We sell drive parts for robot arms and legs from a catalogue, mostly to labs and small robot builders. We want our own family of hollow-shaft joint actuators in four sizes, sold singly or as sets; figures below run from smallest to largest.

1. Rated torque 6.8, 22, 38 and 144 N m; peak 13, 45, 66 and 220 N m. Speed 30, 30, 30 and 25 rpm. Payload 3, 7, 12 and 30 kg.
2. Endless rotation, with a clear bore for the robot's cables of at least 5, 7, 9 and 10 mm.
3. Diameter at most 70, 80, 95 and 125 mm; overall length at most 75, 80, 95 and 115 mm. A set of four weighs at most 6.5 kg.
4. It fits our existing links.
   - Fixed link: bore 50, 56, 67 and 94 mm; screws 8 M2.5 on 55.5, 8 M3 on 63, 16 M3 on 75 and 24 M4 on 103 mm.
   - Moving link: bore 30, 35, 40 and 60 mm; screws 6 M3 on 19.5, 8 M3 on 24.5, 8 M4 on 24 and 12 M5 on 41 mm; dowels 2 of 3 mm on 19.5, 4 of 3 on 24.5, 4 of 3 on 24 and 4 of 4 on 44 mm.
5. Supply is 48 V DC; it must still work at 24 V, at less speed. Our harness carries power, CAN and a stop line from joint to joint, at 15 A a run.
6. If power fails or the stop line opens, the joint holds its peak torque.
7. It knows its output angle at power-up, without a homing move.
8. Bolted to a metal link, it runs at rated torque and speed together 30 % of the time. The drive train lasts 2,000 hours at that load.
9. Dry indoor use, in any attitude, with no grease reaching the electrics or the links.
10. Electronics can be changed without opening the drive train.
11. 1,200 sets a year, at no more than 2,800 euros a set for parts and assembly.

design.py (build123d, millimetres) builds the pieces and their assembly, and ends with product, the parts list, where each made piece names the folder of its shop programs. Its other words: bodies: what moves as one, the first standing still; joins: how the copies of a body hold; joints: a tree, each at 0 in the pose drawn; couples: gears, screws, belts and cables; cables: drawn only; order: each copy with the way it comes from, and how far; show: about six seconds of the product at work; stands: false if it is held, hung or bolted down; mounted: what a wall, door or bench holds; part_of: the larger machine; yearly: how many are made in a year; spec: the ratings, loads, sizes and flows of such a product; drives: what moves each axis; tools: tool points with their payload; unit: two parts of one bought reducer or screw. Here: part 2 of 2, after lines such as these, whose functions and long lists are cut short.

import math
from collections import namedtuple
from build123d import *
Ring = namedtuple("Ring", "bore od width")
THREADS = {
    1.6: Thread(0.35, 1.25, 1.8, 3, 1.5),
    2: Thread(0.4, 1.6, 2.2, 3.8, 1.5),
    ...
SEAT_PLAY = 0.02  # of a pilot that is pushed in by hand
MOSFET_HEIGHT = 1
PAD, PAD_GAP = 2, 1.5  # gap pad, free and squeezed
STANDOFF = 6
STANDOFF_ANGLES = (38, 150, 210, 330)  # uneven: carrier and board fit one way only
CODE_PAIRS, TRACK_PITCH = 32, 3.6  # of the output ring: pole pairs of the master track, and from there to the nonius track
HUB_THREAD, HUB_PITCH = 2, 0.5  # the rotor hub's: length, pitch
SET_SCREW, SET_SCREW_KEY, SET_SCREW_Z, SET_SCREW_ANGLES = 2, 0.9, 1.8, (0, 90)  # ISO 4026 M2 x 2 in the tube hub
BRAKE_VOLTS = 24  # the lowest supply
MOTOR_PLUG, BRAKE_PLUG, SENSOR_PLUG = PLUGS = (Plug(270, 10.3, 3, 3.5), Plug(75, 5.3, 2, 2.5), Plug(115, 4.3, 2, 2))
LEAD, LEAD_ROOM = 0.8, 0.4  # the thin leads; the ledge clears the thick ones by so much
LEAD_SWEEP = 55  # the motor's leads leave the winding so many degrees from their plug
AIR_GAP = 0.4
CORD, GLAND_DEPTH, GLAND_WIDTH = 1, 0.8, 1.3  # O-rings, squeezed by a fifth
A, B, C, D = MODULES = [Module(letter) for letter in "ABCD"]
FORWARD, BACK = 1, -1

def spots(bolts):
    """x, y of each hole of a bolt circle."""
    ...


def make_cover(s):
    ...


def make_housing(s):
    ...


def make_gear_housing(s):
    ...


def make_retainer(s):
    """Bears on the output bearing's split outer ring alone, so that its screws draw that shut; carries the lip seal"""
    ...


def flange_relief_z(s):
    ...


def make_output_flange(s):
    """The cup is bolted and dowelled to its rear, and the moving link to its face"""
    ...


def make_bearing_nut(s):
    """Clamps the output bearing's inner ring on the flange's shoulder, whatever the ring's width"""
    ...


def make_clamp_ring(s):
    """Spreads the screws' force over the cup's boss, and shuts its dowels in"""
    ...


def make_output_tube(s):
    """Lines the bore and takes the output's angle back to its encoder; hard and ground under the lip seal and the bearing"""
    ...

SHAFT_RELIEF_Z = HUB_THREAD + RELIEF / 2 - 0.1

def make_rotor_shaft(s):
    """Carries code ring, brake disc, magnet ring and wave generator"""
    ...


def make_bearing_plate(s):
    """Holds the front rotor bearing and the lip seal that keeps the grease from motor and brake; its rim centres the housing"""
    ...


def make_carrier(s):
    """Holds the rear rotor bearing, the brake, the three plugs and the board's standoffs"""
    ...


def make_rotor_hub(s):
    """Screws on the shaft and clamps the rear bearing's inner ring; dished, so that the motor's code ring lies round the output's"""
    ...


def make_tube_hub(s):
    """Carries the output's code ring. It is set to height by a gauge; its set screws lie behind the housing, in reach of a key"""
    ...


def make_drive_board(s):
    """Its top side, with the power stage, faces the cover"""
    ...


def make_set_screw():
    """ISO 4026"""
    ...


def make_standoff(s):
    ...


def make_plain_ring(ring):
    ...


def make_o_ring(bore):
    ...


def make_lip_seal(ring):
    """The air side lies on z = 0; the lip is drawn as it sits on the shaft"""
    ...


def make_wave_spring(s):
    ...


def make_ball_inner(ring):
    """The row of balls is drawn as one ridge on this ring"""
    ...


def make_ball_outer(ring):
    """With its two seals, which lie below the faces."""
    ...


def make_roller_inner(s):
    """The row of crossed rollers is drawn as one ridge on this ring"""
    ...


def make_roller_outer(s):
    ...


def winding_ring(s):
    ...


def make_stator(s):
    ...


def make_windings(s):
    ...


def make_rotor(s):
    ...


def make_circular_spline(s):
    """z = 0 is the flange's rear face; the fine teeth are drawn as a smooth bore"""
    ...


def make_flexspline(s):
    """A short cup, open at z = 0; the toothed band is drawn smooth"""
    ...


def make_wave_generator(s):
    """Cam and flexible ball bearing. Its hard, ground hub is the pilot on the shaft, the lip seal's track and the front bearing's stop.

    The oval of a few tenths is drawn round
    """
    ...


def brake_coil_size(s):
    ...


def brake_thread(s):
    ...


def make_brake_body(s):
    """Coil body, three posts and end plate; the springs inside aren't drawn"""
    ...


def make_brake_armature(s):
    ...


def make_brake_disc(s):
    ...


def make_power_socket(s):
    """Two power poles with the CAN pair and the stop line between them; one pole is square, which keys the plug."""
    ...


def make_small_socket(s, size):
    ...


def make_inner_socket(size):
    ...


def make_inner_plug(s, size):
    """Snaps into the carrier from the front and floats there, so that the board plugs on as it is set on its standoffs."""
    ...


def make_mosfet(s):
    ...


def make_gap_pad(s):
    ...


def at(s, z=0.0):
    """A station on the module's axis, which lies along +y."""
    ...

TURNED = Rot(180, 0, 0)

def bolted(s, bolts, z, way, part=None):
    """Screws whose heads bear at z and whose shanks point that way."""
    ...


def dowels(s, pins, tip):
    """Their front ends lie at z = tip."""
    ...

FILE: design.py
def set_screws(s):
    part, top = make_set_screw(), (s.tube_end - SEAT_PLAY) / 2 + SET_SCREW
    return [at(s, s.tube_z + SET_SCREW_Z) * Rot(0, 0, -angle) * Pos(top, 0) * Rot(0, 90, 0) * part for angle in SET_SCREW_ANGLES]


def at_rim(s, socket, part):
    return [at(s, s.board_z) * Rot(0, 0, -angle) * Pos(s.board_od / 2, -offset) * part for angle, offset in socket.places]


def at_plug(s, plug, z):
    return at(s, z) * Rot(0, 0, -plug.angle) * Pos(s.plug_radius, 0)


def mosfet_columns(s):
    return [(k - 2.5) * s.mosfet_pitch for k in range(6)]


def mosfets(s):
    part = make_mosfet(s)
    return [at(s) * Pos(x, s.mosfet_row, s.board_z - MOSFET_HEIGHT) * part for x in mosfet_columns(s)]


if __name__ == "__main__":
    assembly = Compound(children=[
        at(A) * make_cover(A),  # Cover A-1
        *bolted(A, A.cover_screws, A.cover_sink, FORWARD),  # Cover screw A
        at(A, A.land_z) * Pos(0, A.mosfet_row) * make_gap_pad(A),  # Gap pad A-1
        at(A, A.board_front) * TURNED * make_drive_board(A),  # Drive board A-1
        *mosfets(A),  # MOSFET A
        *at_rim(A, A.power_socket, make_power_socket(A)),  # Power socket A
        *at_rim(A, A.service_socket, make_small_socket(A, A.service_socket)),  # Service socket A
        at_plug(A, MOTOR_PLUG, A.board_front) * make_inner_socket(MOTOR_PLUG),  # Motor socket A-1
        at_plug(A, MOTOR_PLUG, A.plug_z) * make_inner_plug(A, MOTOR_PLUG),  # Motor plug A-1
        at_plug(A, BRAKE_PLUG, A.board_front) * make_inner_socket(BRAKE_PLUG),  # Brake socket A-1
        at_plug(A, BRAKE_PLUG, A.plug_z) * make_inner_plug(A, BRAKE_PLUG),  # Brake plug A-1
        at_plug(A, SENSOR_PLUG, A.board_front) * make_inner_socket(SENSOR_PLUG),  # Sensor socket A-1
        at_plug(A, SENSOR_PLUG, A.plug_z) * make_inner_plug(A, SENSOR_PLUG),  # Sensor plug A-1
        *bolted(A, A.board_screws, A.board_z, FORWARD),  # Board screw A
        *bolted(A, A.standoffs, A.carrier_z, FORWARD, make_standoff(A)),  # Standoff A
        at(A, A.inner_code_z) * make_plain_ring(A.inner_code),  # Output code ring A-1
        at(A, A.tube_z) * make_tube_hub(A),  # Tube hub A-1
        *set_screws(A),  # Hub screw A
        at(A, A.outer_code_z) * make_plain_ring(A.outer_code),  # Motor code ring A-1
        at(A, A.outer_code_z) * make_rotor_hub(A),  # Rotor hub A-1
        at(A, A.carrier_z) * make_carrier(A),  # Carrier A-1
        at(A, A.spring_z) * make_wave_spring(A),  # Wave spring A-1
        at(A, A.rear_bearing_z) * make_ball_outer(A.rear_bearing),  # Rear bearing outer A-1
        at(A, A.rear_bearing_z) * make_ball_inner(A.rear_bearing),  # Rear bearing inner A-1
        at(A, A.brake_z) * make_brake_body(A),  # Brake body A-1
        at(A, A.armature_z - brake_coil_size(A).width) * make_plain_ring(brake_coil_size(A)),  # Brake coil A-1
        at(A, A.armature_z) * make_brake_armature(A),  # Brake armature A-1
        at(A, A.brake_disc_z) * make_brake_disc(A),  # Brake disc A-1
        *bolted(A, A.brake_screws, A.brake_seat_z, FORWARD),  # Brake screw A
        at(A, A.seam) * make_housing(A),  # Housing A-1
        *dowels(A, A.cover_pin, A.seam + A.cover_pin_proud),  # Cover dowel A
        at(A, A.stator_z) * make_stator(A),  # Stator A-1
        at(A, A.stator_z) * make_windings(A),  # Windings A-1
        at(A, A.stator_z) * make_rotor(A),  # Rotor A-1
        at(A, A.shaft_z) * make_rotor_shaft(A),  # Rotor shaft A-1
        at(A, A.front_bearing_z) * make_ball_outer(A.front_bearing),  # Front bearing outer A-1
        at(A, A.front_bearing_z) * make_ball_inner(A.front_bearing),  # Front bearing inner A-1
        at(A, A.front_bearing_z) * make_bearing_plate(A),  # Bearing plate A-1
        at(A, A.teeth_z - GLAND_DEPTH / 2) * make_o_ring(A.spline_collar - 2 * CORD),  # Plate seal A-1
        at(A, A.input_seal_z) * make_lip_seal(A.input_seal),  # Input seal A-1
        at(A, A.tube_seal_z) * make_lip_seal(A.tube_seal),  # Tube seal A-1
        at(A, A.tube_bearing_z) * make_ball_outer(A.tube_bearing),  # Tube bearing outer A-1
        at(A, A.tube_bearing_z) * make_ball_inner(A.tube_bearing),  # Tube bearing inner A-1
        at(A, A.cam_z) * make_wave_generator(A),  # Wave generator A-1
        *bolted(A, A.cam_screws, A.cam_seat, BACK),  # Cam screw A
        at(A, A.spline_z) * make_circular_spline(A),  # Circular spline A-1
        *bolted(A, A.spline_screws, A.plate_z, FORWARD),  # Spline screw A
        *dowels(A, A.spline_pins, A.gear_z + A.pin_depth),  # Spline dowel A
        at(A, A.gear_z + GLAND_WIDTH / 2) * make_o_ring(A.spline_collar),  # Spline seal A-1
        at(A, A.teeth_z) * make_flexspline(A),  # Flexspline A-1
        at(A, A.clamp_z) * make_clamp_ring(A),  # Clamp ring A-1
        *bolted(A, A.cup_screws, A.clamp_z, FORWARD),  # Cup screw A
        *dowels(A, A.cup_pins, A.cup_front + A.cup_pin_depth),  # Cup dowel A
        at(A, A.nut_z) * make_bearing_nut(A),  # Bearing nut A-1
        at(A, A.gear_z) * make_gear_housing(A),  # Gear housing A-1
        *bolted(A, A.front_screws, A.front_seat, BACK),  # Front screw A
        at(A, A.output_bearing_z) * make_roller_outer(A),  # Output bearing outer A-1
        at(A, A.output_bearing_z) * make_roller_inner(A),  # Output bearing inner A-1
        at(A, A.retainer_z - GLAND_DEPTH / 2) * make_o_ring(A.output_bearing.od),  # Retainer seal A-1
        at(A, A.retainer_z) * make_retainer(A),  # Retainer A-1
        *bolted(A, A.retainer_screws, A.retainer_seat, BACK),  # Retainer screw A
        at(A, A.output_seal_z + A.output_seal.width) * TURNED * make_lip_seal(A.output_seal),  # Output seal A-1
        at(A, A.cup_front) * make_output_flange(A),  # Output flange A-1
        at(A, A.tube_z) * make_output_tube(A),  # Output tube A-1

        at(B) * make_cover(B),  # Cover B-1
        *bolted(B, B.cover_screws, B.cover_sink, FORWARD),  # Cover screw B
        at(B, B.land_z) * Pos(0, B.mosfet_row) * make_gap_pad(B),  # Gap pad B-1
        at(B, B.board_front) * TURNED * make_drive_board(B),  # Drive board B-1
        *mosfets(B),  # MOSFET B
        *at_rim(B, B.power_socket, make_power_socket(B)),  # Power socket B
        at_plug(B, MOTOR_PLUG, B.board_front) * make_inner_socket(MOTOR_PLUG),  # Motor socket B-1
        at_plug(B, MOTOR_PLUG, B.plug_z) * make_inner_plug(B, MOTOR_PLUG),  # Motor plug B-1
        at_plug(B, BRAKE_PLUG, B.board_front) * make_inner_socket(BRAKE_PLUG),  # Brake socket B-1
        at_plug(B, BRAKE_PLUG, B.plug_z) * make_inner_plug(B, BRAKE_PLUG),  # Brake plug B-1
        at_plug(B, SENSOR_PLUG, B.board_front) * make_inner_socket(SENSOR_PLUG),  # Sensor socket B-1
        at_plug(B, SENSOR_PLUG, B.plug_z) * make_inner_plug(B, SENSOR_PLUG),  # Sensor plug B-1
        *bolted(B, B.board_screws, B.board_z, FORWARD),  # Board screw B
        *bolted(B, B.standoffs, B.carrier_z, FORWARD, make_standoff(B)),  # Standoff B
        at(B, B.inner_code_z) * make_plain_ring(B.inner_code),  # Output code ring B-1
        at(B, B.tube_z) * make_tube_hub(B),  # Tube hub B-1
        *set_screws(B),  # Hub screw B
        at(B, B.outer_code_z) * make_plain_ring(B.outer_code),  # Motor code ring B-1
        at(B, B.outer_code_z) * make_rotor_hub(B),  # Rotor hub B-1
        at(B, B.carrier_z) * make_carrier(B),  # Carrier B-1
        at(B, B.spring_z) * make_wave_spring(B),  # Wave spring B-1
        at(B, B.rear_bearing_z) * make_ball_outer(B.rear_bearing),  # Rear bearing outer B-1
        at(B, B.rear_bearing_z) * make_ball_inner(B.rear_bearing),  # Rear bearing inner B-1
        at(B, B.brake_z) * make_brake_body(B),  # Brake body B-1
        at(B, B.armature_z - brake_coil_size(B).width) * make_plain_ring(brake_coil_size(B)),  # Brake coil B-1
        at(B, B.armature_z) * make_brake_armature(B),  # Brake armature B-1
        at(B, B.brake_disc_z) * make_brake_disc(B),  # Brake disc B-1
        *bolted(B, B.brake_screws, B.brake_seat_z, FORWARD),  # Brake screw B
        at(B, B.seam) * make_housing(B),  # Housing B-1
        *dowels(B, B.cover_pin, B.seam + B.cover_pin_proud),  # Cover dowel B
        at(B, B.stator_z) * make_stator(B),  # Stator B-1
        at(B, B.stator_z) * make_windings(B),  # Windings B-1
        at(B, B.stator_z) * make_rotor(B),  # Rotor B-1
        at(B, B.shaft_z) * make_rotor_shaft(B),  # Rotor shaft B-1
        at(B, B.front_bearing_z) * make_ball_outer(B.front_bearing),  # Front bearing outer B-1
        at(B, B.front_bearing_z) * make_ball_inner(B.front_bearing),  # Front bearing inner B-1
        at(B, B.front_bearing_z) * make_bearing_plate(B),  # Bearing plate B-1
        at(B, B.teeth_z - GLAND_DEPTH / 2) * make_o_ring(B.spline_collar - 2 * CORD),  # Plate seal B-1
        at(B, B.input_seal_z) * make_lip_seal(B.input_seal),  # Input seal B-1
        at(B, B.tube_seal_z) * make_lip_seal(B.tube_seal),  # Tube seal B-1
        at(B, B.tube_bearing_z) * make_ball_outer(B.tube_bearing),  # Tube bearing outer B-1
        at(B, B.tube_bearing_z) * make_ball_inner(B.tube_bearing),  # Tube bearing inner B-1
        at(B, B.cam_z) * make_wave_generator(B),  # Wave generator B-1
        *bolted(B, B.cam_screws, B.cam_seat, BACK),  # Cam screw B
        at(B, B.spline_z) * make_circular_spline(B),  # Circular spline B-1
        *bolted(B, B.spline_screws, B.plate_z, FORWARD),  # Spline screw B
        *dowels(B, B.spline_pins, B.gear_z + B.pin_depth),  # Spline dowel B
        at(B, B.gear_z + GLAND_WIDTH / 2) * make_o_ring(B.spline_collar),  # Spline seal B-1
        at(B, B.teeth_z) * make_flexspline(B),  # Flexspline B-1
        at(B, B.clamp_z) * make_clamp_ring(B),  # Clamp ring B-1
        *bolted(B, B.cup_screws, B.clamp_z, FORWARD),  # Cup screw B
        *dowels(B, B.cup_pins, B.cup_front + B.cup_pin_depth),  # Cup dowel B
        at(B, B.nut_z) * make_bearing_nut(B),  # Bearing nut B-1
        at(B, B.gear_z) * make_gear_housing(B),  # Gear housing B-1
        *bolted(B, B.front_screws, B.front_seat, BACK),  # Front screw B
        at(B, B.output_bearing_z) * make_roller_outer(B),  # Output bearing outer B-1
        at(B, B.output_bearing_z) * make_roller_inner(B),  # Output bearing inner B-1
        at(B, B.retainer_z - GLAND_DEPTH / 2) * make_o_ring(B.output_bearing.od),  # Retainer seal B-1
        at(B, B.retainer_z) * make_retainer(B),  # Retainer B-1
        *bolted(B, B.retainer_screws, B.retainer_seat, BACK),  # Retainer screw B
        at(B, B.output_seal_z + B.output_seal.width) * TURNED * make_lip_seal(B.output_seal),  # Output seal B-1
        at(B, B.cup_front) * make_output_flange(B),  # Output flange B-1
        at(B, B.tube_z) * make_output_tube(B),  # Output tube B-1

        at(C) * make_cover(C),  # Cover C-1
        *bolted(C, C.cover_screws, C.cover_sink, FORWARD),  # Cover screw C
        at(C, C.land_z) * Pos(0, C.mosfet_row) * make_gap_pad(C),  # Gap pad C-1
        at(C, C.board_front) * TURNED * make_drive_board(C),  # Drive board C-1
        *mosfets(C),  # MOSFET C
        *at_rim(C, C.power_socket, make_power_socket(C)),  # Power socket C
        at_plug(C, MOTOR_PLUG, C.board_front) * make_inner_socket(MOTOR_PLUG),  # Motor socket C-1
        at_plug(C, MOTOR_PLUG, C.plug_z) * make_inner_plug(C, MOTOR_PLUG),  # Motor plug C-1
        at_plug(C, BRAKE_PLUG, C.board_front) * make_inner_socket(BRAKE_PLUG),  # Brake socket C-1
        at_plug(C, BRAKE_PLUG, C.plug_z) * make_inner_plug(C, BRAKE_PLUG),  # Brake plug C-1
        at_plug(C, SENSOR_PLUG, C.board_front) * make_inner_socket(SENSOR_PLUG),  # Sensor socket C-1
        at_plug(C, SENSOR_PLUG, C.plug_z) * make_inner_plug(C, SENSOR_PLUG),  # Sensor plug C-1
        *bolted(C, C.board_screws, C.board_z, FORWARD),  # Board screw C
        *bolted(C, C.standoffs, C.carrier_z, FORWARD, make_standoff(C)),  # Standoff C
        at(C, C.inner_code_z) * make_plain_ring(C.inner_code),  # Output code ring C-1
        at(C, C.tube_z) * make_tube_hub(C),  # Tube hub C-1
        *set_screws(C),  # Hub screw C
        at(C, C.outer_code_z) * make_plain_ring(C.outer_code),  # Motor code ring C-1
        at(C, C.outer_code_z) * make_rotor_hub(C),  # Rotor hub C-1
        at(C, C.carrier_z) * make_carrier(C),  # Carrier C-1
        at(C, C.spring_z) * make_wave_spring(C),  # Wave spring C-1
        at(C, C.rear_bearing_z) * make_ball_outer(C.rear_bearing),  # Rear bearing outer C-1
        at(C, C.rear_bearing_z) * make_ball_inner(C.rear_bearing),  # Rear bearing inner C-1
        at(C, C.brake_z) * make_brake_body(C),  # Brake body C-1
        at(C, C.armature_z - brake_coil_size(C).width) * make_plain_ring(brake_coil_size(C)),  # Brake coil C-1
        at(C, C.armature_z) * make_brake_armature(C),  # Brake armature C-1
        at(C, C.brake_disc_z) * make_brake_disc(C),  # Brake disc C-1
        *bolted(C, C.brake_screws, C.brake_seat_z, FORWARD),  # Brake screw C
        at(C, C.seam) * make_housing(C),  # Housing C-1
        *dowels(C, C.cover_pin, C.seam + C.cover_pin_proud),  # Cover dowel C
        at(C, C.stator_z) * make_stator(C),  # Stator C-1
        at(C, C.stator_z) * make_windings(C),  # Windings C-1
        at(C, C.stator_z) * make_rotor(C),  # Rotor C-1
        at(C, C.shaft_z) * make_rotor_shaft(C),  # Rotor shaft C-1
        at(C, C.front_bearing_z) * make_ball_outer(C.front_bearing),  # Front bearing outer C-1
        at(C, C.front_bearing_z) * make_ball_inner(C.front_bearing),  # Front bearing inner C-1
        at(C, C.front_bearing_z) * make_bearing_plate(C),  # Bearing plate C-1
        at(C, C.teeth_z - GLAND_DEPTH / 2) * make_o_ring(C.spline_collar - 2 * CORD),  # Plate seal C-1
        at(C, C.input_seal_z) * make_lip_seal(C.input_seal),  # Input seal C-1
        at(C, C.tube_seal_z) * make_lip_seal(C.tube_seal),  # Tube seal C-1
        at(C, C.tube_bearing_z) * make_ball_outer(C.tube_bearing),  # Tube bearing outer C-1
        at(C, C.tube_bearing_z) * make_ball_inner(C.tube_bearing),  # Tube bearing inner C-1
        at(C, C.cam_z) * make_wave_generator(C),  # Wave generator C-1
        *bolted(C, C.cam_screws, C.cam_seat, BACK),  # Cam screw C
        at(C, C.spline_z) * make_circular_spline(C),  # Circular spline C-1
        *bolted(C, C.spline_screws, C.plate_z, FORWARD),  # Spline screw C
        *dowels(C, C.spline_pins, C.gear_z + C.pin_depth),  # Spline dowel C
        at(C, C.gear_z + GLAND_WIDTH / 2) * make_o_ring(C.spline_collar),  # Spline seal C-1
        at(C, C.teeth_z) * make_flexspline(C),  # Flexspline C-1
        at(C, C.clamp_z) * make_clamp_ring(C),  # Clamp ring C-1
        *bolted(C, C.cup_screws, C.clamp_z, FORWARD),  # Cup screw C
        *dowels(C, C.cup_pins, C.cup_front + C.cup_pin_depth),  # Cup dowel C
        at(C, C.nut_z) * make_bearing_nut(C),  # Bearing nut C-1
        at(C, C.gear_z) * make_gear_housing(C),  # Gear housing C-1
        *bolted(C, C.front_screws, C.front_seat, BACK),  # Front screw C
        at(C, C.output_bearing_z) * make_roller_outer(C),  # Output bearing outer C-1
        at(C, C.output_bearing_z) * make_roller_inner(C),  # Output bearing inner C-1
        at(C, C.retainer_z - GLAND_DEPTH / 2) * make_o_ring(C.output_bearing.od),  # Retainer seal C-1
        at(C, C.retainer_z) * make_retainer(C),  # Retainer C-1
        *bolted(C, C.retainer_screws, C.retainer_seat, BACK),  # Retainer screw C
        at(C, C.output_seal_z + C.output_seal.width) * TURNED * make_lip_seal(C.output_seal),  # Output seal C-1
        at(C, C.cup_front) * make_output_flange(C),  # Output flange C-1
        at(C, C.tube_z) * make_output_tube(C),  # Output tube C-1

        at(D) * make_cover(D),  # Cover D-1
        *bolted(D, D.cover_screws, D.cover_sink, FORWARD),  # Cover screw D
        at(D, D.land_z) * Pos(0, D.mosfet_row) * make_gap_pad(D),  # Gap pad D-1
        at(D, D.board_front) * TURNED * make_drive_board(D),  # Drive board D-1
        *mosfets(D),  # MOSFET D
        *at_rim(D, D.power_socket, make_power_socket(D)),  # Power socket D
        *at_rim(D, D.service_socket, make_small_socket(D, D.service_socket)),  # Service socket D
        *at_rim(D, D.signal_socket, make_small_socket(D, D.signal_socket)),  # Signal socket D
        at_plug(D, MOTOR_PLUG, D.board_front) * make_inner_socket(MOTOR_PLUG),  # Motor socket D-1
        at_plug(D, MOTOR_PLUG, D.plug_z) * make_inner_plug(D, MOTOR_PLUG),  # Motor plug D-1
        at_plug(D, BRAKE_PLUG, D.board_front) * make_inner_socket(BRAKE_PLUG),  # Brake socket D-1
        at_plug(D, BRAKE_PLUG, D.plug_z) * make_inner_plug(D, BRAKE_PLUG),  # Brake plug D-1
        at_plug(D, SENSOR_PLUG, D.board_front) * make_inner_socket(SENSOR_PLUG),  # Sensor socket D-1
        at_plug(D, SENSOR_PLUG, D.plug_z) * make_inner_plug(D, SENSOR_PLUG),  # Sensor plug D-1
        *bolted(D, D.board_screws, D.board_z, FORWARD),  # Board screw D
        *bolted(D, D.standoffs, D.carrier_z, FORWARD, make_standoff(D)),  # Standoff D
        at(D, D.inner_code_z) * make_plain_ring(D.inner_code),  # Output code ring D-1
        at(D, D.tube_z) * make_tube_hub(D),  # Tube hub D-1
        *set_screws(D),  # Hub screw D
        at(D, D.outer_code_z) * make_plain_ring(D.outer_code),  # Motor code ring D-1
        at(D, D.outer_code_z) * make_rotor_hub(D),  # Rotor hub D-1
        at(D, D.carrier_z) * make_carrier(D),  # Carrier D-1
        at(D, D.spring_z) * make_wave_spring(D),  # Wave spring D-1
        at(D, D.rear_bearing_z) * make_ball_outer(D.rear_bearing),  # Rear bearing outer D-1
        at(D, D.rear_bearing_z) * make_ball_inner(D.rear_bearing),  # Rear bearing inner D-1
        at(D, D.brake_z) * make_brake_body(D),  # Brake body D-1
        at(D, D.armature_z - brake_coil_size(D).width) * make_plain_ring(brake_coil_size(D)),  # Brake coil D-1
        at(D, D.armature_z) * make_brake_armature(D),  # Brake armature D-1
        at(D, D.brake_disc_z) * make_brake_disc(D),  # Brake disc D-1
        *bolted(D, D.brake_screws, D.brake_seat_z, FORWARD),  # Brake screw D
        at(D, D.seam) * make_housing(D),  # Housing D-1
        *dowels(D, D.cover_pin, D.seam + D.cover_pin_proud),  # Cover dowel D
        at(D, D.stator_z) * make_stator(D),  # Stator D-1
        at(D, D.stator_z) * make_windings(D),  # Windings D-1
        at(D, D.stator_z) * make_rotor(D),  # Rotor D-1
        at(D, D.shaft_z) * make_rotor_shaft(D),  # Rotor shaft D-1
        at(D, D.front_bearing_z) * make_ball_outer(D.front_bearing),  # Front bearing outer D-1
        at(D, D.front_bearing_z) * make_ball_inner(D.front_bearing),  # Front bearing inner D-1
        at(D, D.front_bearing_z) * make_bearing_plate(D),  # Bearing plate D-1
        at(D, D.teeth_z - GLAND_DEPTH / 2) * make_o_ring(D.spline_collar - 2 * CORD),  # Plate seal D-1
        at(D, D.input_seal_z) * make_lip_seal(D.input_seal),  # Input seal D-1
        at(D, D.tube_seal_z) * make_lip_seal(D.tube_seal),  # Tube seal D-1
        at(D, D.tube_bearing_z) * make_ball_outer(D.tube_bearing),  # Tube bearing outer D-1
        at(D, D.tube_bearing_z) * make_ball_inner(D.tube_bearing),  # Tube bearing inner D-1
        at(D, D.cam_z) * make_wave_generator(D),  # Wave generator D-1
        *bolted(D, D.cam_screws, D.cam_seat, BACK),  # Cam screw D
        at(D, D.spline_z) * make_circular_spline(D),  # Circular spline D-1
        *bolted(D, D.spline_screws, D.plate_z, FORWARD),  # Spline screw D
        *dowels(D, D.spline_pins, D.gear_z + D.pin_depth),  # Spline dowel D
        at(D, D.gear_z + GLAND_WIDTH / 2) * make_o_ring(D.spline_collar),  # Spline seal D-1
        at(D, D.teeth_z) * make_flexspline(D),  # Flexspline D-1
        at(D, D.clamp_z) * make_clamp_ring(D),  # Clamp ring D-1
        *bolted(D, D.cup_screws, D.clamp_z, FORWARD),  # Cup screw D
        *dowels(D, D.cup_pins, D.cup_front + D.cup_pin_depth),  # Cup dowel D
        at(D, D.nut_z) * make_bearing_nut(D),  # Bearing nut D-1
        at(D, D.gear_z) * make_gear_housing(D),  # Gear housing D-1
        *bolted(D, D.front_screws, D.front_seat, BACK),  # Front screw D
        at(D, D.output_bearing_z) * make_roller_outer(D),  # Output bearing outer D-1
        at(D, D.output_bearing_z) * make_roller_inner(D),  # Output bearing inner D-1
        at(D, D.retainer_z - GLAND_DEPTH / 2) * make_o_ring(D.output_bearing.od),  # Retainer seal D-1
        at(D, D.retainer_z) * make_retainer(D),  # Retainer D-1
        *bolted(D, D.retainer_screws, D.retainer_seat, BACK),  # Retainer screw D
        at(D, D.output_seal_z + D.output_seal.width) * TURNED * make_lip_seal(D.output_seal),  # Output seal D-1
        at(D, D.cup_front) * make_output_flange(D),  # Output flange D-1
        at(D, D.tube_z) * make_output_tube(D),  # Output tube D-1
    ])


# ---------------------------------------------------------------- product

STEEL, COPPER, MAGNET, PLASTIC = 7.85, 8.9, 7.6, 1.4  # g/cm3
MADE = {  # material, finish
    "Cover": ("aluminium 6061-T6", "#2c2c2f anodised"),
    "Housing": ("aluminium 7075-T6", "#2c2c2f anodised"),
    "Gear housing": ("aluminium 7075-T6", "#2c2c2f anodised"),
    "Retainer": ("aluminium 7075-T6", "#2c2c2f anodised"),
    "Output tube": ("alloy steel 42CrMo4", "blackened steel"),
    "Bearing plate": ("aluminium 7075-T6", "aluminium"),
    "Carrier": ("aluminium 6061-T6", "aluminium"),
    "Rotor hub": ("free-cutting steel 11SMnPb30", "steel"),
    "Tube hub": ("free-cutting steel 11SMnPb30", "steel"),
    "Rotor shaft": ("alloy steel 42CrMo4", "steel"),
    "Output flange": ("alloy steel 42CrMo4", "blackened steel"),
    "Bearing nut": ("steel C45", "steel"),
    "Clamp ring": ("steel C45", "steel"),
    "Drive board": ("FR4", "green"),
}
# The cover screws are A2, all others class 12.9 with plain heads; each, like the bearing nut and the rotor hub, is set with medium thread locker, which is no join here
SCREWS = {"Cover screw": "cover_screws", "Board screw": "board_screws", "Brake screw": "brake_screws", "Cam screw": "cam_screws",
          "Spline screw": "spline_screws", "Cup screw": "cup_screws", "Front screw": "front_screws", "Retainer screw": "retainer_screws"}
DOWELS = {"Cover dowel": "cover_pin", "Spline dowel": "spline_pins", "Cup dowel": "cup_pins"}


def grams(ring, density, filled=1.0):
    """Mass of a ring-shaped unit, of which that share is material."""
    return round(math.pi / 4 * (ring.od ** 2 - ring.bore ** 2) * ring.width * density * filled / 1000, 1)


def unit(name, material, finish, mass, **more):
    return {"bought": name, "material": material, "finish": finish, "grams": mass, **more}


def size_of(ring):
    return f"{ring.bore:g} x {ring.od:g} x {ring.width:g}"


def fine_thread(male, diameter, pitch, z0, z1):
    return [{"male": male, "d": diameter, "pitch": pitch, "from": [0, 0, round(z0, 2)], "to": [0, 0, round(z1, 2)]}]


def pieces(s):
    motor = f"frameless torque motor {s.stator_od} x {s.stack:g}, bore {s.rotor_bore}, {s.motor_torque:g} N m, 48 V {s.motor_amps:g} A, with thermistor"
    reducer = f"strain wave reducer, short cup component set {s.gear_size}, hollow cam, {s.ratio} to 1, " + "{:g} N m rated, {:g} average, {:g} peak".format(*s.gear_torque)
    brake = f"spring-applied brake {s.brake_torque:g} N m, {BRAKE_VOLTS} V {s.brake_watts} W, {s.brake_od} x {s.brake_length:g}"
    rollers = f"crossed roller bearing {size_of(s.output_bearing)}, split outer ring"
    d, stud, flats = s.standoff
    pitch = THREADS[d].pitch
    coils, body = winding_ring(s), Ring(s.carrier_boss, s.brake_od, s.armature_z - s.brake_z + s.brake_leaf)
    entries = {name: {"folder": f"{name} {s.letter}".lower().replace(" ", "_"), "material": material, "finish": finish}
               for name, (material, finish) in MADE.items()}
    entries["Output flange"]["threads"] = fine_thread(True, s.output_bearing.bore, s.nut_pitch, 0, flange_relief_z(s))
    entries["Bearing nut"]["threads"] = fine_thread(False, s.output_bearing.bore, s.nut_pitch, 0, s.nut)
    entries["Rotor shaft"]["threads"] = fine_thread(True, s.rear_bearing.bore, HUB_PITCH, 0, SHAFT_RELIEF_Z)
    entries["Rotor hub"]["threads"] = fine_thread(False, s.rear_bearing.bore, HUB_PITCH, s.shaft_z - s.outer_code_z, s.shaft_z + HUB_THREAD - s.outer_code_z)
    for name, size in DOWELS.items():
        pins = getattr(s, size)
        entries[name] = unit(f"hardened dowel pin ISO 8734 {pins.thread:g} m6 x {pins.length}", "bearing steel", "ground steel",
                             round(math.pi / 4 * pins.thread ** 2 * pins.length * STEEL / 1000, 2))
    for name, size in SCREWS.items():
        bolts = getattr(s, size)
        entries[name] = {"bought": f"ISO4762 M{bolts.thread:g}x{bolts.length}", "finish": "stainless steel" if name == "Cover screw" else "blackened steel"}
    # ISO 5753 radial clearance: wider where a ring is pressed
    for name, ring, play in (("Rear bearing", s.rear_bearing, "CN"), ("Front bearing", s.front_bearing, "C4"), ("Tube bearing", s.tube_bearing, "C3")):
        for part, share in (("outer", 0.42), ("inner", 0.33)):
            entries[f"{name} {part}"] = unit(f"sealed thin section ball bearing {size_of(ring)}, clearance {play}", "bearing steel", "ground steel", grams(ring, STEEL, share))
    entries |= {
        "Stator": unit(motor, "laminated silicon steel", "steel", grams(Ring(s.stator_bore, s.stator_od, s.stack), STEEL, 0.65)),
        "Windings": unit(motor, "copper, potted", "copper", grams(coils._replace(width=2 * s.end_winding + s.stack / 2), COPPER, 0.65)),
        "Rotor": unit(motor, "steel ring with neodymium magnets", "nickel", grams(Ring(s.rotor_bore, s.stator_bore - 2 * AIR_GAP, s.stack), MAGNET)),
        "Circular spline": unit(reducer, "ductile iron", "grey steel", grams(Ring(s.pitch_circle, s.spline_od, s.spline_flange), STEEL)),
        "Flexspline": unit(reducer, "alloy steel", "bright steel",
                           round(grams(s.cup_boss, STEEL) + grams(Ring(0.96 * s.pitch_circle, s.pitch_circle, s.cup_length), STEEL), 1)),
        "Wave generator": unit(reducer, "bearing steel", "bright steel",
                               round(grams(Ring(s.tube_bearing.od, 0.95 * s.pitch_circle, s.teeth_width), STEEL, 0.8)
                                     + grams(Ring(s.front_journal, s.input_seal.bore, s.cam_z - s.front_bearing_front), STEEL), 1)),
        "Output bearing outer": unit(rollers, "bearing steel", "ground steel", grams(s.output_bearing, STEEL, 0.52)),
        "Output bearing inner": unit(rollers, "bearing steel", "ground steel", grams(s.output_bearing, STEEL, 0.38)),
        "Brake body": unit(brake, "mild steel S235", "zinc steel", grams(body, STEEL, 0.75),
                           threads=[{"male": False, "d": s.brake_screws.thread, "pitch": THREADS[s.brake_screws.thread].pitch,
                                     "from": [x, y, 0], "to": [x, y, brake_thread(s)]} for x, y in spots(s.brake_screws)]),
        "Brake coil": unit(brake, "copper, potted", "copper", grams(brake_coil_size(s), COPPER, 0.7)),
        "Brake armature": unit(brake, "mild steel S235", "grey steel", grams(body._replace(width=s.brake_leaf), STEEL)),
        "Brake disc": unit(brake, "steel disc with linings", "black", grams(Ring(s.brake_seat, s.brake_od, s.brake_leaf), STEEL, 0.4)),
        "Output code ring": unit(f"magnetic nonius encoder ring {size_of(s.inner_code)}, {CODE_PAIRS} and {CODE_PAIRS - 1} pole pairs, poles {s.code_pole:g} wide",
                                 "bonded ferrite magnet on a steel back", "dark grey", grams(s.inner_code, MAGNET, 0.7)),
        "Motor code ring": unit(f"magnetic encoder ring {size_of(s.outer_code)}, {s.poles} poles on its face", "bonded ferrite magnet", "dark grey", grams(s.outer_code, MAGNET, 0.5)),
        "Hub screw": {"bought": f"ISO4026 M{SET_SCREW}x{SET_SCREW}", "finish": "blackened steel"},
        "Input seal": unit(f"rotary shaft seal {size_of(s.input_seal)}, nbr", "rubber NBR", "black rubber", grams(s.input_seal, PLASTIC)),
        "Output seal": unit(f"rotary shaft seal {size_of(s.output_seal)}, nbr", "rubber NBR", "black rubber", grams(s.output_seal, PLASTIC)),
        "Tube seal": unit(f"rotary shaft seal {size_of(s.tube_seal)}, nbr", "rubber NBR", "black rubber", grams(s.tube_seal, PLASTIC)),
        "Spline seal": {"bought": f"ORING {s.spline_collar:g}x{CORD}", "material": "rubber NBR"},
        "Plate seal": {"bought": f"ORING {s.spline_collar - 2 * CORD:g}x{CORD}", "material": "rubber NBR"},
        "Retainer seal": {"bought": f"ORING {s.output_bearing.od}x{CORD}", "material": "rubber NBR"},
        "Wave spring": unit(f"wave spring washer for a bearing of {s.rear_bearing.od}, {s.spring_strip:g} thick, free height {s.spring_free:g}, {s.preload} N",
                            "spring steel", "bright steel", round(0.03 * s.spring_strip * s.rear_bearing.od, 2), flexible=True),
        "Standoff": unit(f"male-female hexagon standoff M{d:g} x {STANDOFF} + {stud}, {flats} across flats, brass", "brass", "brass", round(0.045 * flats ** 2, 1),
                         threads=[{"male": True, "d": d, "pitch": pitch, "from": [0, 0, 0], "to": [0, 0, -stud]},
                                  {"male": False, "d": d, "pitch": pitch, "from": [0, 0, STANDOFF], "to": [0, 0, STANDOFF / 4]}]),
        "Gap pad": unit(f"self-adhesive thermal pad {PAD} thick, 3 W/mK", "silicone", "blue silicone", 0.4),
        "MOSFET": unit(f"power MOSFET 100 V, SON {s.mosfet[0]:g} x {s.mosfet[1]:g}", "epoxy and copper", "black plastic", 0.1),
        "Power socket": unit("keyed power and CAN board connector, 2 poles at 5 and 3 signal pins of 2 A, right angle, 15 A, 30 A peak", "PA6 with brass contacts", "#e0b030 plastic", 1.5),
        "Motor socket": unit("keyed board connector, 3 poles at 3.5, 15 A, 30 A peak", "PA6 with brass contacts", "#e0b030 plastic", 0.8),
        "Motor plug": unit("keyed snap-in panel plug, 3 poles at 3.5, 15 A, 30 A peak", "PA6 with brass contacts", "#e0b030 plastic", 0.8),
        "Brake socket": unit("keyed board connector, 2 poles at 2.5, 2 A", "PA6 with brass contacts", "white plastic", 0.3),
        "Brake plug": unit("keyed snap-in panel plug, 2 poles at 2.5, 2 A", "PA6 with brass contacts", "white plastic", 0.3),
        "Sensor socket": unit("keyed board connector, 2 poles at 2, 1 A", "PA6 with brass contacts", "white plastic", 0.2),
        "Sensor plug": unit("keyed snap-in panel plug, 2 poles at 2, 1 A", "PA6 with brass contacts", "white plastic", 0.2),
    }
    if s.service_socket:
        entries["Service socket"] = unit("board connector, 3 poles, right angle, 1 A", "PA6 with brass contacts", "#a88448 plastic" if s is A else "black plastic", 0.4)
    if s.signal_socket:
        entries["Signal socket"] = unit("board connector, 4 poles, right angle, 1 A", "PA6 with brass contacts", "black plastic", 0.6)
    return {f"{name} {s.letter}": entry for name, entry in entries.items()}


def copies(s, *names):
    """The names of all copies of these pieces in one module."""
    counts = {name: len(getattr(s, size).angles) for name, size in (SCREWS | DOWELS).items()}
    counts |= {"Standoff": len(STANDOFF_ANGLES), "Hub screw": len(SET_SCREW_ANGLES), "MOSFET": 6, "Power socket": len(s.power_socket.places),
               "Service socket": int(bool(s.service_socket)), "Signal socket": int(bool(s.signal_socket))}
    return [f"{name} {s.letter}-{k + 1}" for name in names for k in range(counts.get(name, 1))]


def point(s, z, x=0.0, y=0.0):
    return [s.place[0] + x, s.place[1] + z, s.diameter / 2 - y]


ON_BOARD = ("MOSFET", "Power socket", "Service socket", "Signal socket", "Motor socket", "Brake socket", "Sensor socket")


def bodies(s):
    return {
        f"output {s.letter}": copies(s, "Output flange", "Output bearing inner", "Bearing nut", "Flexspline", "Cup dowel", "Clamp ring", "Cup screw",
                                     "Output tube", "Tube bearing inner", "Tube hub", "Hub screw", "Output code ring"),
        f"rotor {s.letter}": copies(s, "Rotor shaft", "Rotor", "Wave generator", "Cam screw", "Front bearing inner", "Rear bearing inner",
                                    "Tube bearing outer", "Tube seal", "Brake disc", "Rotor hub", "Motor code ring"),
    }


def joins(s):
    """Glue is retaining compound, or the gap pad's own adhesive; the front bearing's seat is wetted with it too.

    It fills the play round the reducer's dowels, so that they share the peak torque with the screws.
    The tube bearing's inner ring and the rear bearing's outer ring are free to slide.
    """
    pairs = [("Stator", "Housing", "glue"), ("Rotor", "Rotor shaft", "glue"), ("Gap pad", "Cover", "glue"),
             ("Output code ring", "Tube hub", "glue"), ("Motor code ring", "Rotor hub", "glue"),
             ("Spline dowel", "Circular spline", "glue"), ("Cup dowel", "Flexspline", "glue"),
             ("Output tube", "Output flange", "press"), ("Front bearing outer", "Bearing plate", "press"),
             ("Front bearing inner", "Rotor shaft", "press"), ("Tube bearing outer", "Rotor shaft", "press"),
             ("Tube seal", "Rotor shaft", "press"), ("Input seal", "Bearing plate", "press"), ("Output seal", "Retainer", "press"),
             ("Motor plug", "Carrier", "snap"), ("Brake plug", "Carrier", "snap"), ("Sensor plug", "Carrier", "snap"),
             *((part, "Drive board", "solder") for part in ON_BOARD),
             ("Spline dowel", "Gear housing", "press"), ("Cup dowel", "Output flange", "press"), ("Cover dowel", "Cover", "press")]
    return [[copy, *copies(s, b), how] for a, b, how in pairs for copy in copies(s, a)]


def joints(s):
    return [{"name": f"{name} {s.letter}", "type": "hinge", "on": "frame", "moves": f"{body} {s.letter}", "at": point(s, z), "axis": [0, 1, 0]}
            for name, body, z in (("axis", "output", s.output_bearing_z + s.output_bearing.width / 2), ("motor", "rotor", s.stator_z + s.stack / 2))]


def cables(s):
    """The stator's leads lie loose along the end winding and rise to their plugs in bends of three diameters; the brake's pair turns once."""
    def lead(d, colour, plug, pole, side=0, lane=0):
        """side: the lead comes round the winding from there, at so much over the plugs' radius."""
        turn, across, bend = math.radians(plug.angle), (pole - (plug.poles - 1) / 2) * plug.pitch, 3 * d
        if side:
            r, z = s.plug_radius + lane, s.stator_z - s.end_winding - d / 2
            first, last = turn + side * math.radians(LEAD_SWEEP), turn + math.asin((across + side * bend) / r)
            way = [(point(s, z, r * math.cos(a), -r * math.sin(a)), [side * math.sin(a), 0, -side * math.cos(a)]) for a in (first, (first + last) / 2, last)]
        else:
            way = [(beside(turn, s.brake_od / 2, across, s.plug_front + bend), [math.cos(turn), 0, math.sin(turn)])]
        way.append((beside(turn, s.plug_radius, across, s.plug_front), [0, -1, 0]))
        return {"d": d, "finish": f"{colour} silicone", "through": [["frame", *each] for each in way]}

    def beside(turn, radius, across, z):
        return point(s, z, radius * math.cos(turn) - across * math.sin(turn), -radius * math.sin(turn) - across * math.cos(turn))

    return [lead(s.wire, "red", MOTOR_PLUG, 0, -1), lead(s.wire, "yellow", MOTOR_PLUG, 1, -1, -s.wire), lead(s.wire, "blue", MOTOR_PLUG, 2, 1),
            lead(LEAD, "white", SENSOR_PLUG, 0, 1, -LEAD), lead(LEAD, "white", SENSOR_PLUG, 1, 1),
            lead(LEAD, "red", BRAKE_PLUG, 0), lead(LEAD, "black", BRAKE_PLUG, 1)]

def order(s):
    def put(way, *names):
        parts = [f"{name} {s.letter}" for name in names] if names[0].startswith("@") else copies(s, *names)
        return {"put": parts, "from": [0, -way, 0], "travel": s.output_z + 10} if way else {"put": parts}

    def group(name, *steps):
        return {"group": f"{name} {s.letter}", "steps": list(steps)}

    def set_screw(copy, angle):
        return {"put": [copy], "from": [round(math.cos(math.radians(angle))), 0, round(math.sin(math.radians(angle)))], "travel": 2 * SET_SCREW}

    first = 0
    return [
        group("retainer", put(first, "Retainer"), put(BACK, "Output seal")),
        group("output", put(first, "Output flange"), put(FORWARD, "Cup dowel"), put(BACK, "Output tube")),
        # The front bearing is pressed into the plate by its outer ring, and on the shaft by a sleeve on its inner ring
        group("plate", put(first, "Bearing plate"), put(FORWARD, "Front bearing outer", "Front bearing inner")),
        group("rotor unit", put(first, "Rotor shaft"), put(FORWARD, "Rotor"), put(BACK, "Tube seal"), put(BACK, "Tube bearing outer", "Tube bearing inner"),
              put(BACK, "@plate"), put(BACK, "Input seal"), put(BACK, "Plate seal"), put(BACK, "Wave generator"), put(BACK, "Cam screw")),
        group("gear unit", put(first, "Gear housing"), put(FORWARD, "Spline dowel"),
              put(BACK, "Output bearing outer", "Output bearing inner"), put(BACK, "Retainer seal"), put(BACK, "@retainer"),
              put(BACK, "Retainer screw"), put(BACK, "@output"), put(FORWARD, "Bearing nut"), put(FORWARD, "Flexspline"),
              put(FORWARD, "Clamp ring"), put(FORWARD, "Cup screw"), put(FORWARD, "Spline seal"), put(FORWARD, "Circular spline"),
              put(FORWARD, "@rotor unit"), put(FORWARD, "Spline screw")),
        group("carrier", put(first, "Carrier"), put(BACK, "Wave spring"), put(BACK, "Rear bearing outer", "Rear bearing inner"),
              put(BACK, "Brake body", "Brake coil", "Brake armature", "Brake disc"), put(FORWARD, "Brake screw"), put(BACK, "Brake plug")),
        group("motor encoder", put(first, "Rotor hub"), put(FORWARD, "Motor code ring")),
        group("output encoder", put(first, "Tube hub"), put(FORWARD, "Output code ring")),
        group("drive", put(first, "Drive board"), put(FORWARD, *ON_BOARD[:4]), put(BACK, *ON_BOARD[4:])),
        group("cover", put(first, "Cover"), put(BACK, "Cover dowel"), put(BACK, "Gap pad")),
        # The motor and sensor plugs come on the stator's leads and stand in the ledge's ways; once the carrier is down, their noses are pulled until they catch
        put(BACK, "Housing"), put(BACK, "Stator", "Windings", "Motor plug", "Sensor plug"),
        put(BACK, "@gear unit"), put(BACK, "Front screw"),
        # The carrier slides on without force, with the brake held open by 24 V at its plug and the shaft turned slowly by the output
        put(FORWARD, "@carrier"), put(FORWARD, "Standoff"), put(FORWARD, "@motor encoder"), put(FORWARD, "@output encoder"),
        *map(set_screw, copies(s, "Hub screw"), SET_SCREW_ANGLES),
        put(FORWARD, "@drive"), put(FORWARD, "Board screw"), put(FORWARD, "@cover"), put(FORWARD, "Cover screw"),
    ]


product = {
    "name": "Hollow-shaft robot joint actuators, four sizes",
    "yearly": 1200,
    "pieces": {name: entry for s in MODULES for name, entry in pieces(s).items()},
    "bodies": {"frame": [], **{name: parts for s in MODULES for name, parts in bodies(s).items()}},
    "joins": [join for s in MODULES for join in joins(s)],
    "joints": [joint for s in MODULES for joint in joints(s)],
    "couples": [{"follows": f"motor {s.letter}", "drive": f"axis {s.letter}", "ratio": -s.ratio,
                 "between": copies(s, "Wave generator", "Flexspline"), "unit": True} for s in MODULES],
    "drives": [{"joint": f"axis {s.letter}", "by": copies(s, "Stator", "Rotor"), "rated": s.rated, "peak": s.peak,
                "speed": 6 * s.rpm, "brake": True} for s in MODULES],
    "tools": [{"on": f"Output flange {s.letter}-1", "at": point(s, s.output_z), "payload_kg": s.payload} for s in MODULES],
    # Rails of each module, in at either power socket and on from the other; both work down to 24 V:
    #   48 V power (A 1.5, B 3, C 5, D 12 A), through the board's own fuse to the bridge and to 5 V 0.25 A and 3.3 V 0.1 A for the logic.
    #   One chain of sockets carries 15 A and is fused for that in the robot: D has a feed of its own, and C, B and A (9.5 A) share a second.
    #   D's controller holds its supply current to 15 A, which slows it at peak torque.
    #   48 V stop line (0.25 A a module at most, 0.5 A at 24 V), through the robot's stop button; it alone feeds the brake coil and the gate driver's 12 V 0.1 A.
    # Stop: the button opens that line, so the gates go dead and the springs close the brake, whatever the controller does or the motor feeds back.
    # Braking energy goes back to the robot's battery or shunt. If that is cut off, a comparator trips at 56 V: it stops the bridge by the
    #   controller's break input and switches a dump resistor on until the brake has closed. All parts on the power rail bear 100 V.
    # Motor: three half bridges, by the motor plug and three phase leads (peak A 3, B 7, C 10, D 20 A).
    # Brake: a low-side switch with a freewheel diode, by the brake plug and two leads; the controller reads the stop line and chops it to the coil's 24 V.
    # Winding thermistor: an analogue input, by the sensor plug and two leads.
    # Encoders: two readers on the board's underside, over SPI, with no cable. The output's is a nonius reader, absolute to 18 bits;
    #   the motor's ring has the motor's own poles, so its reader gives the commutation angle at power-up, and 15 bits a turn.
    # Duty: rated torque is held for good at low speed; at rated speed too, for A 100, B 80, C 55 and D 35 % of the time (50 K on a metal link).
    #   A thermistor on the board turns the current down from 80 C.
    "cables": [cable for s in MODULES for cable in cables(s)],
    "order": [step for s in MODULES for step in order(s)],
    "show": [{"move": {f"axis {s.letter}": turn * (-1) ** k for k, s in enumerate(MODULES)}, "seconds": seconds}
             for turn, seconds in ((200, 2), (-90, 2.5), (0, 1.5))],
    "stands": False,
    "part_of": "robot arm or leg",
    "mounted": [name for s in MODULES for name in copies(s, "Gear housing")],
    "spec": {
        "grams": 5900,
        "volts": 48,
        "loads": [{"joint": f"axis {s.letter}", "newton_metres": s.peak} for s in MODULES],
    },
}
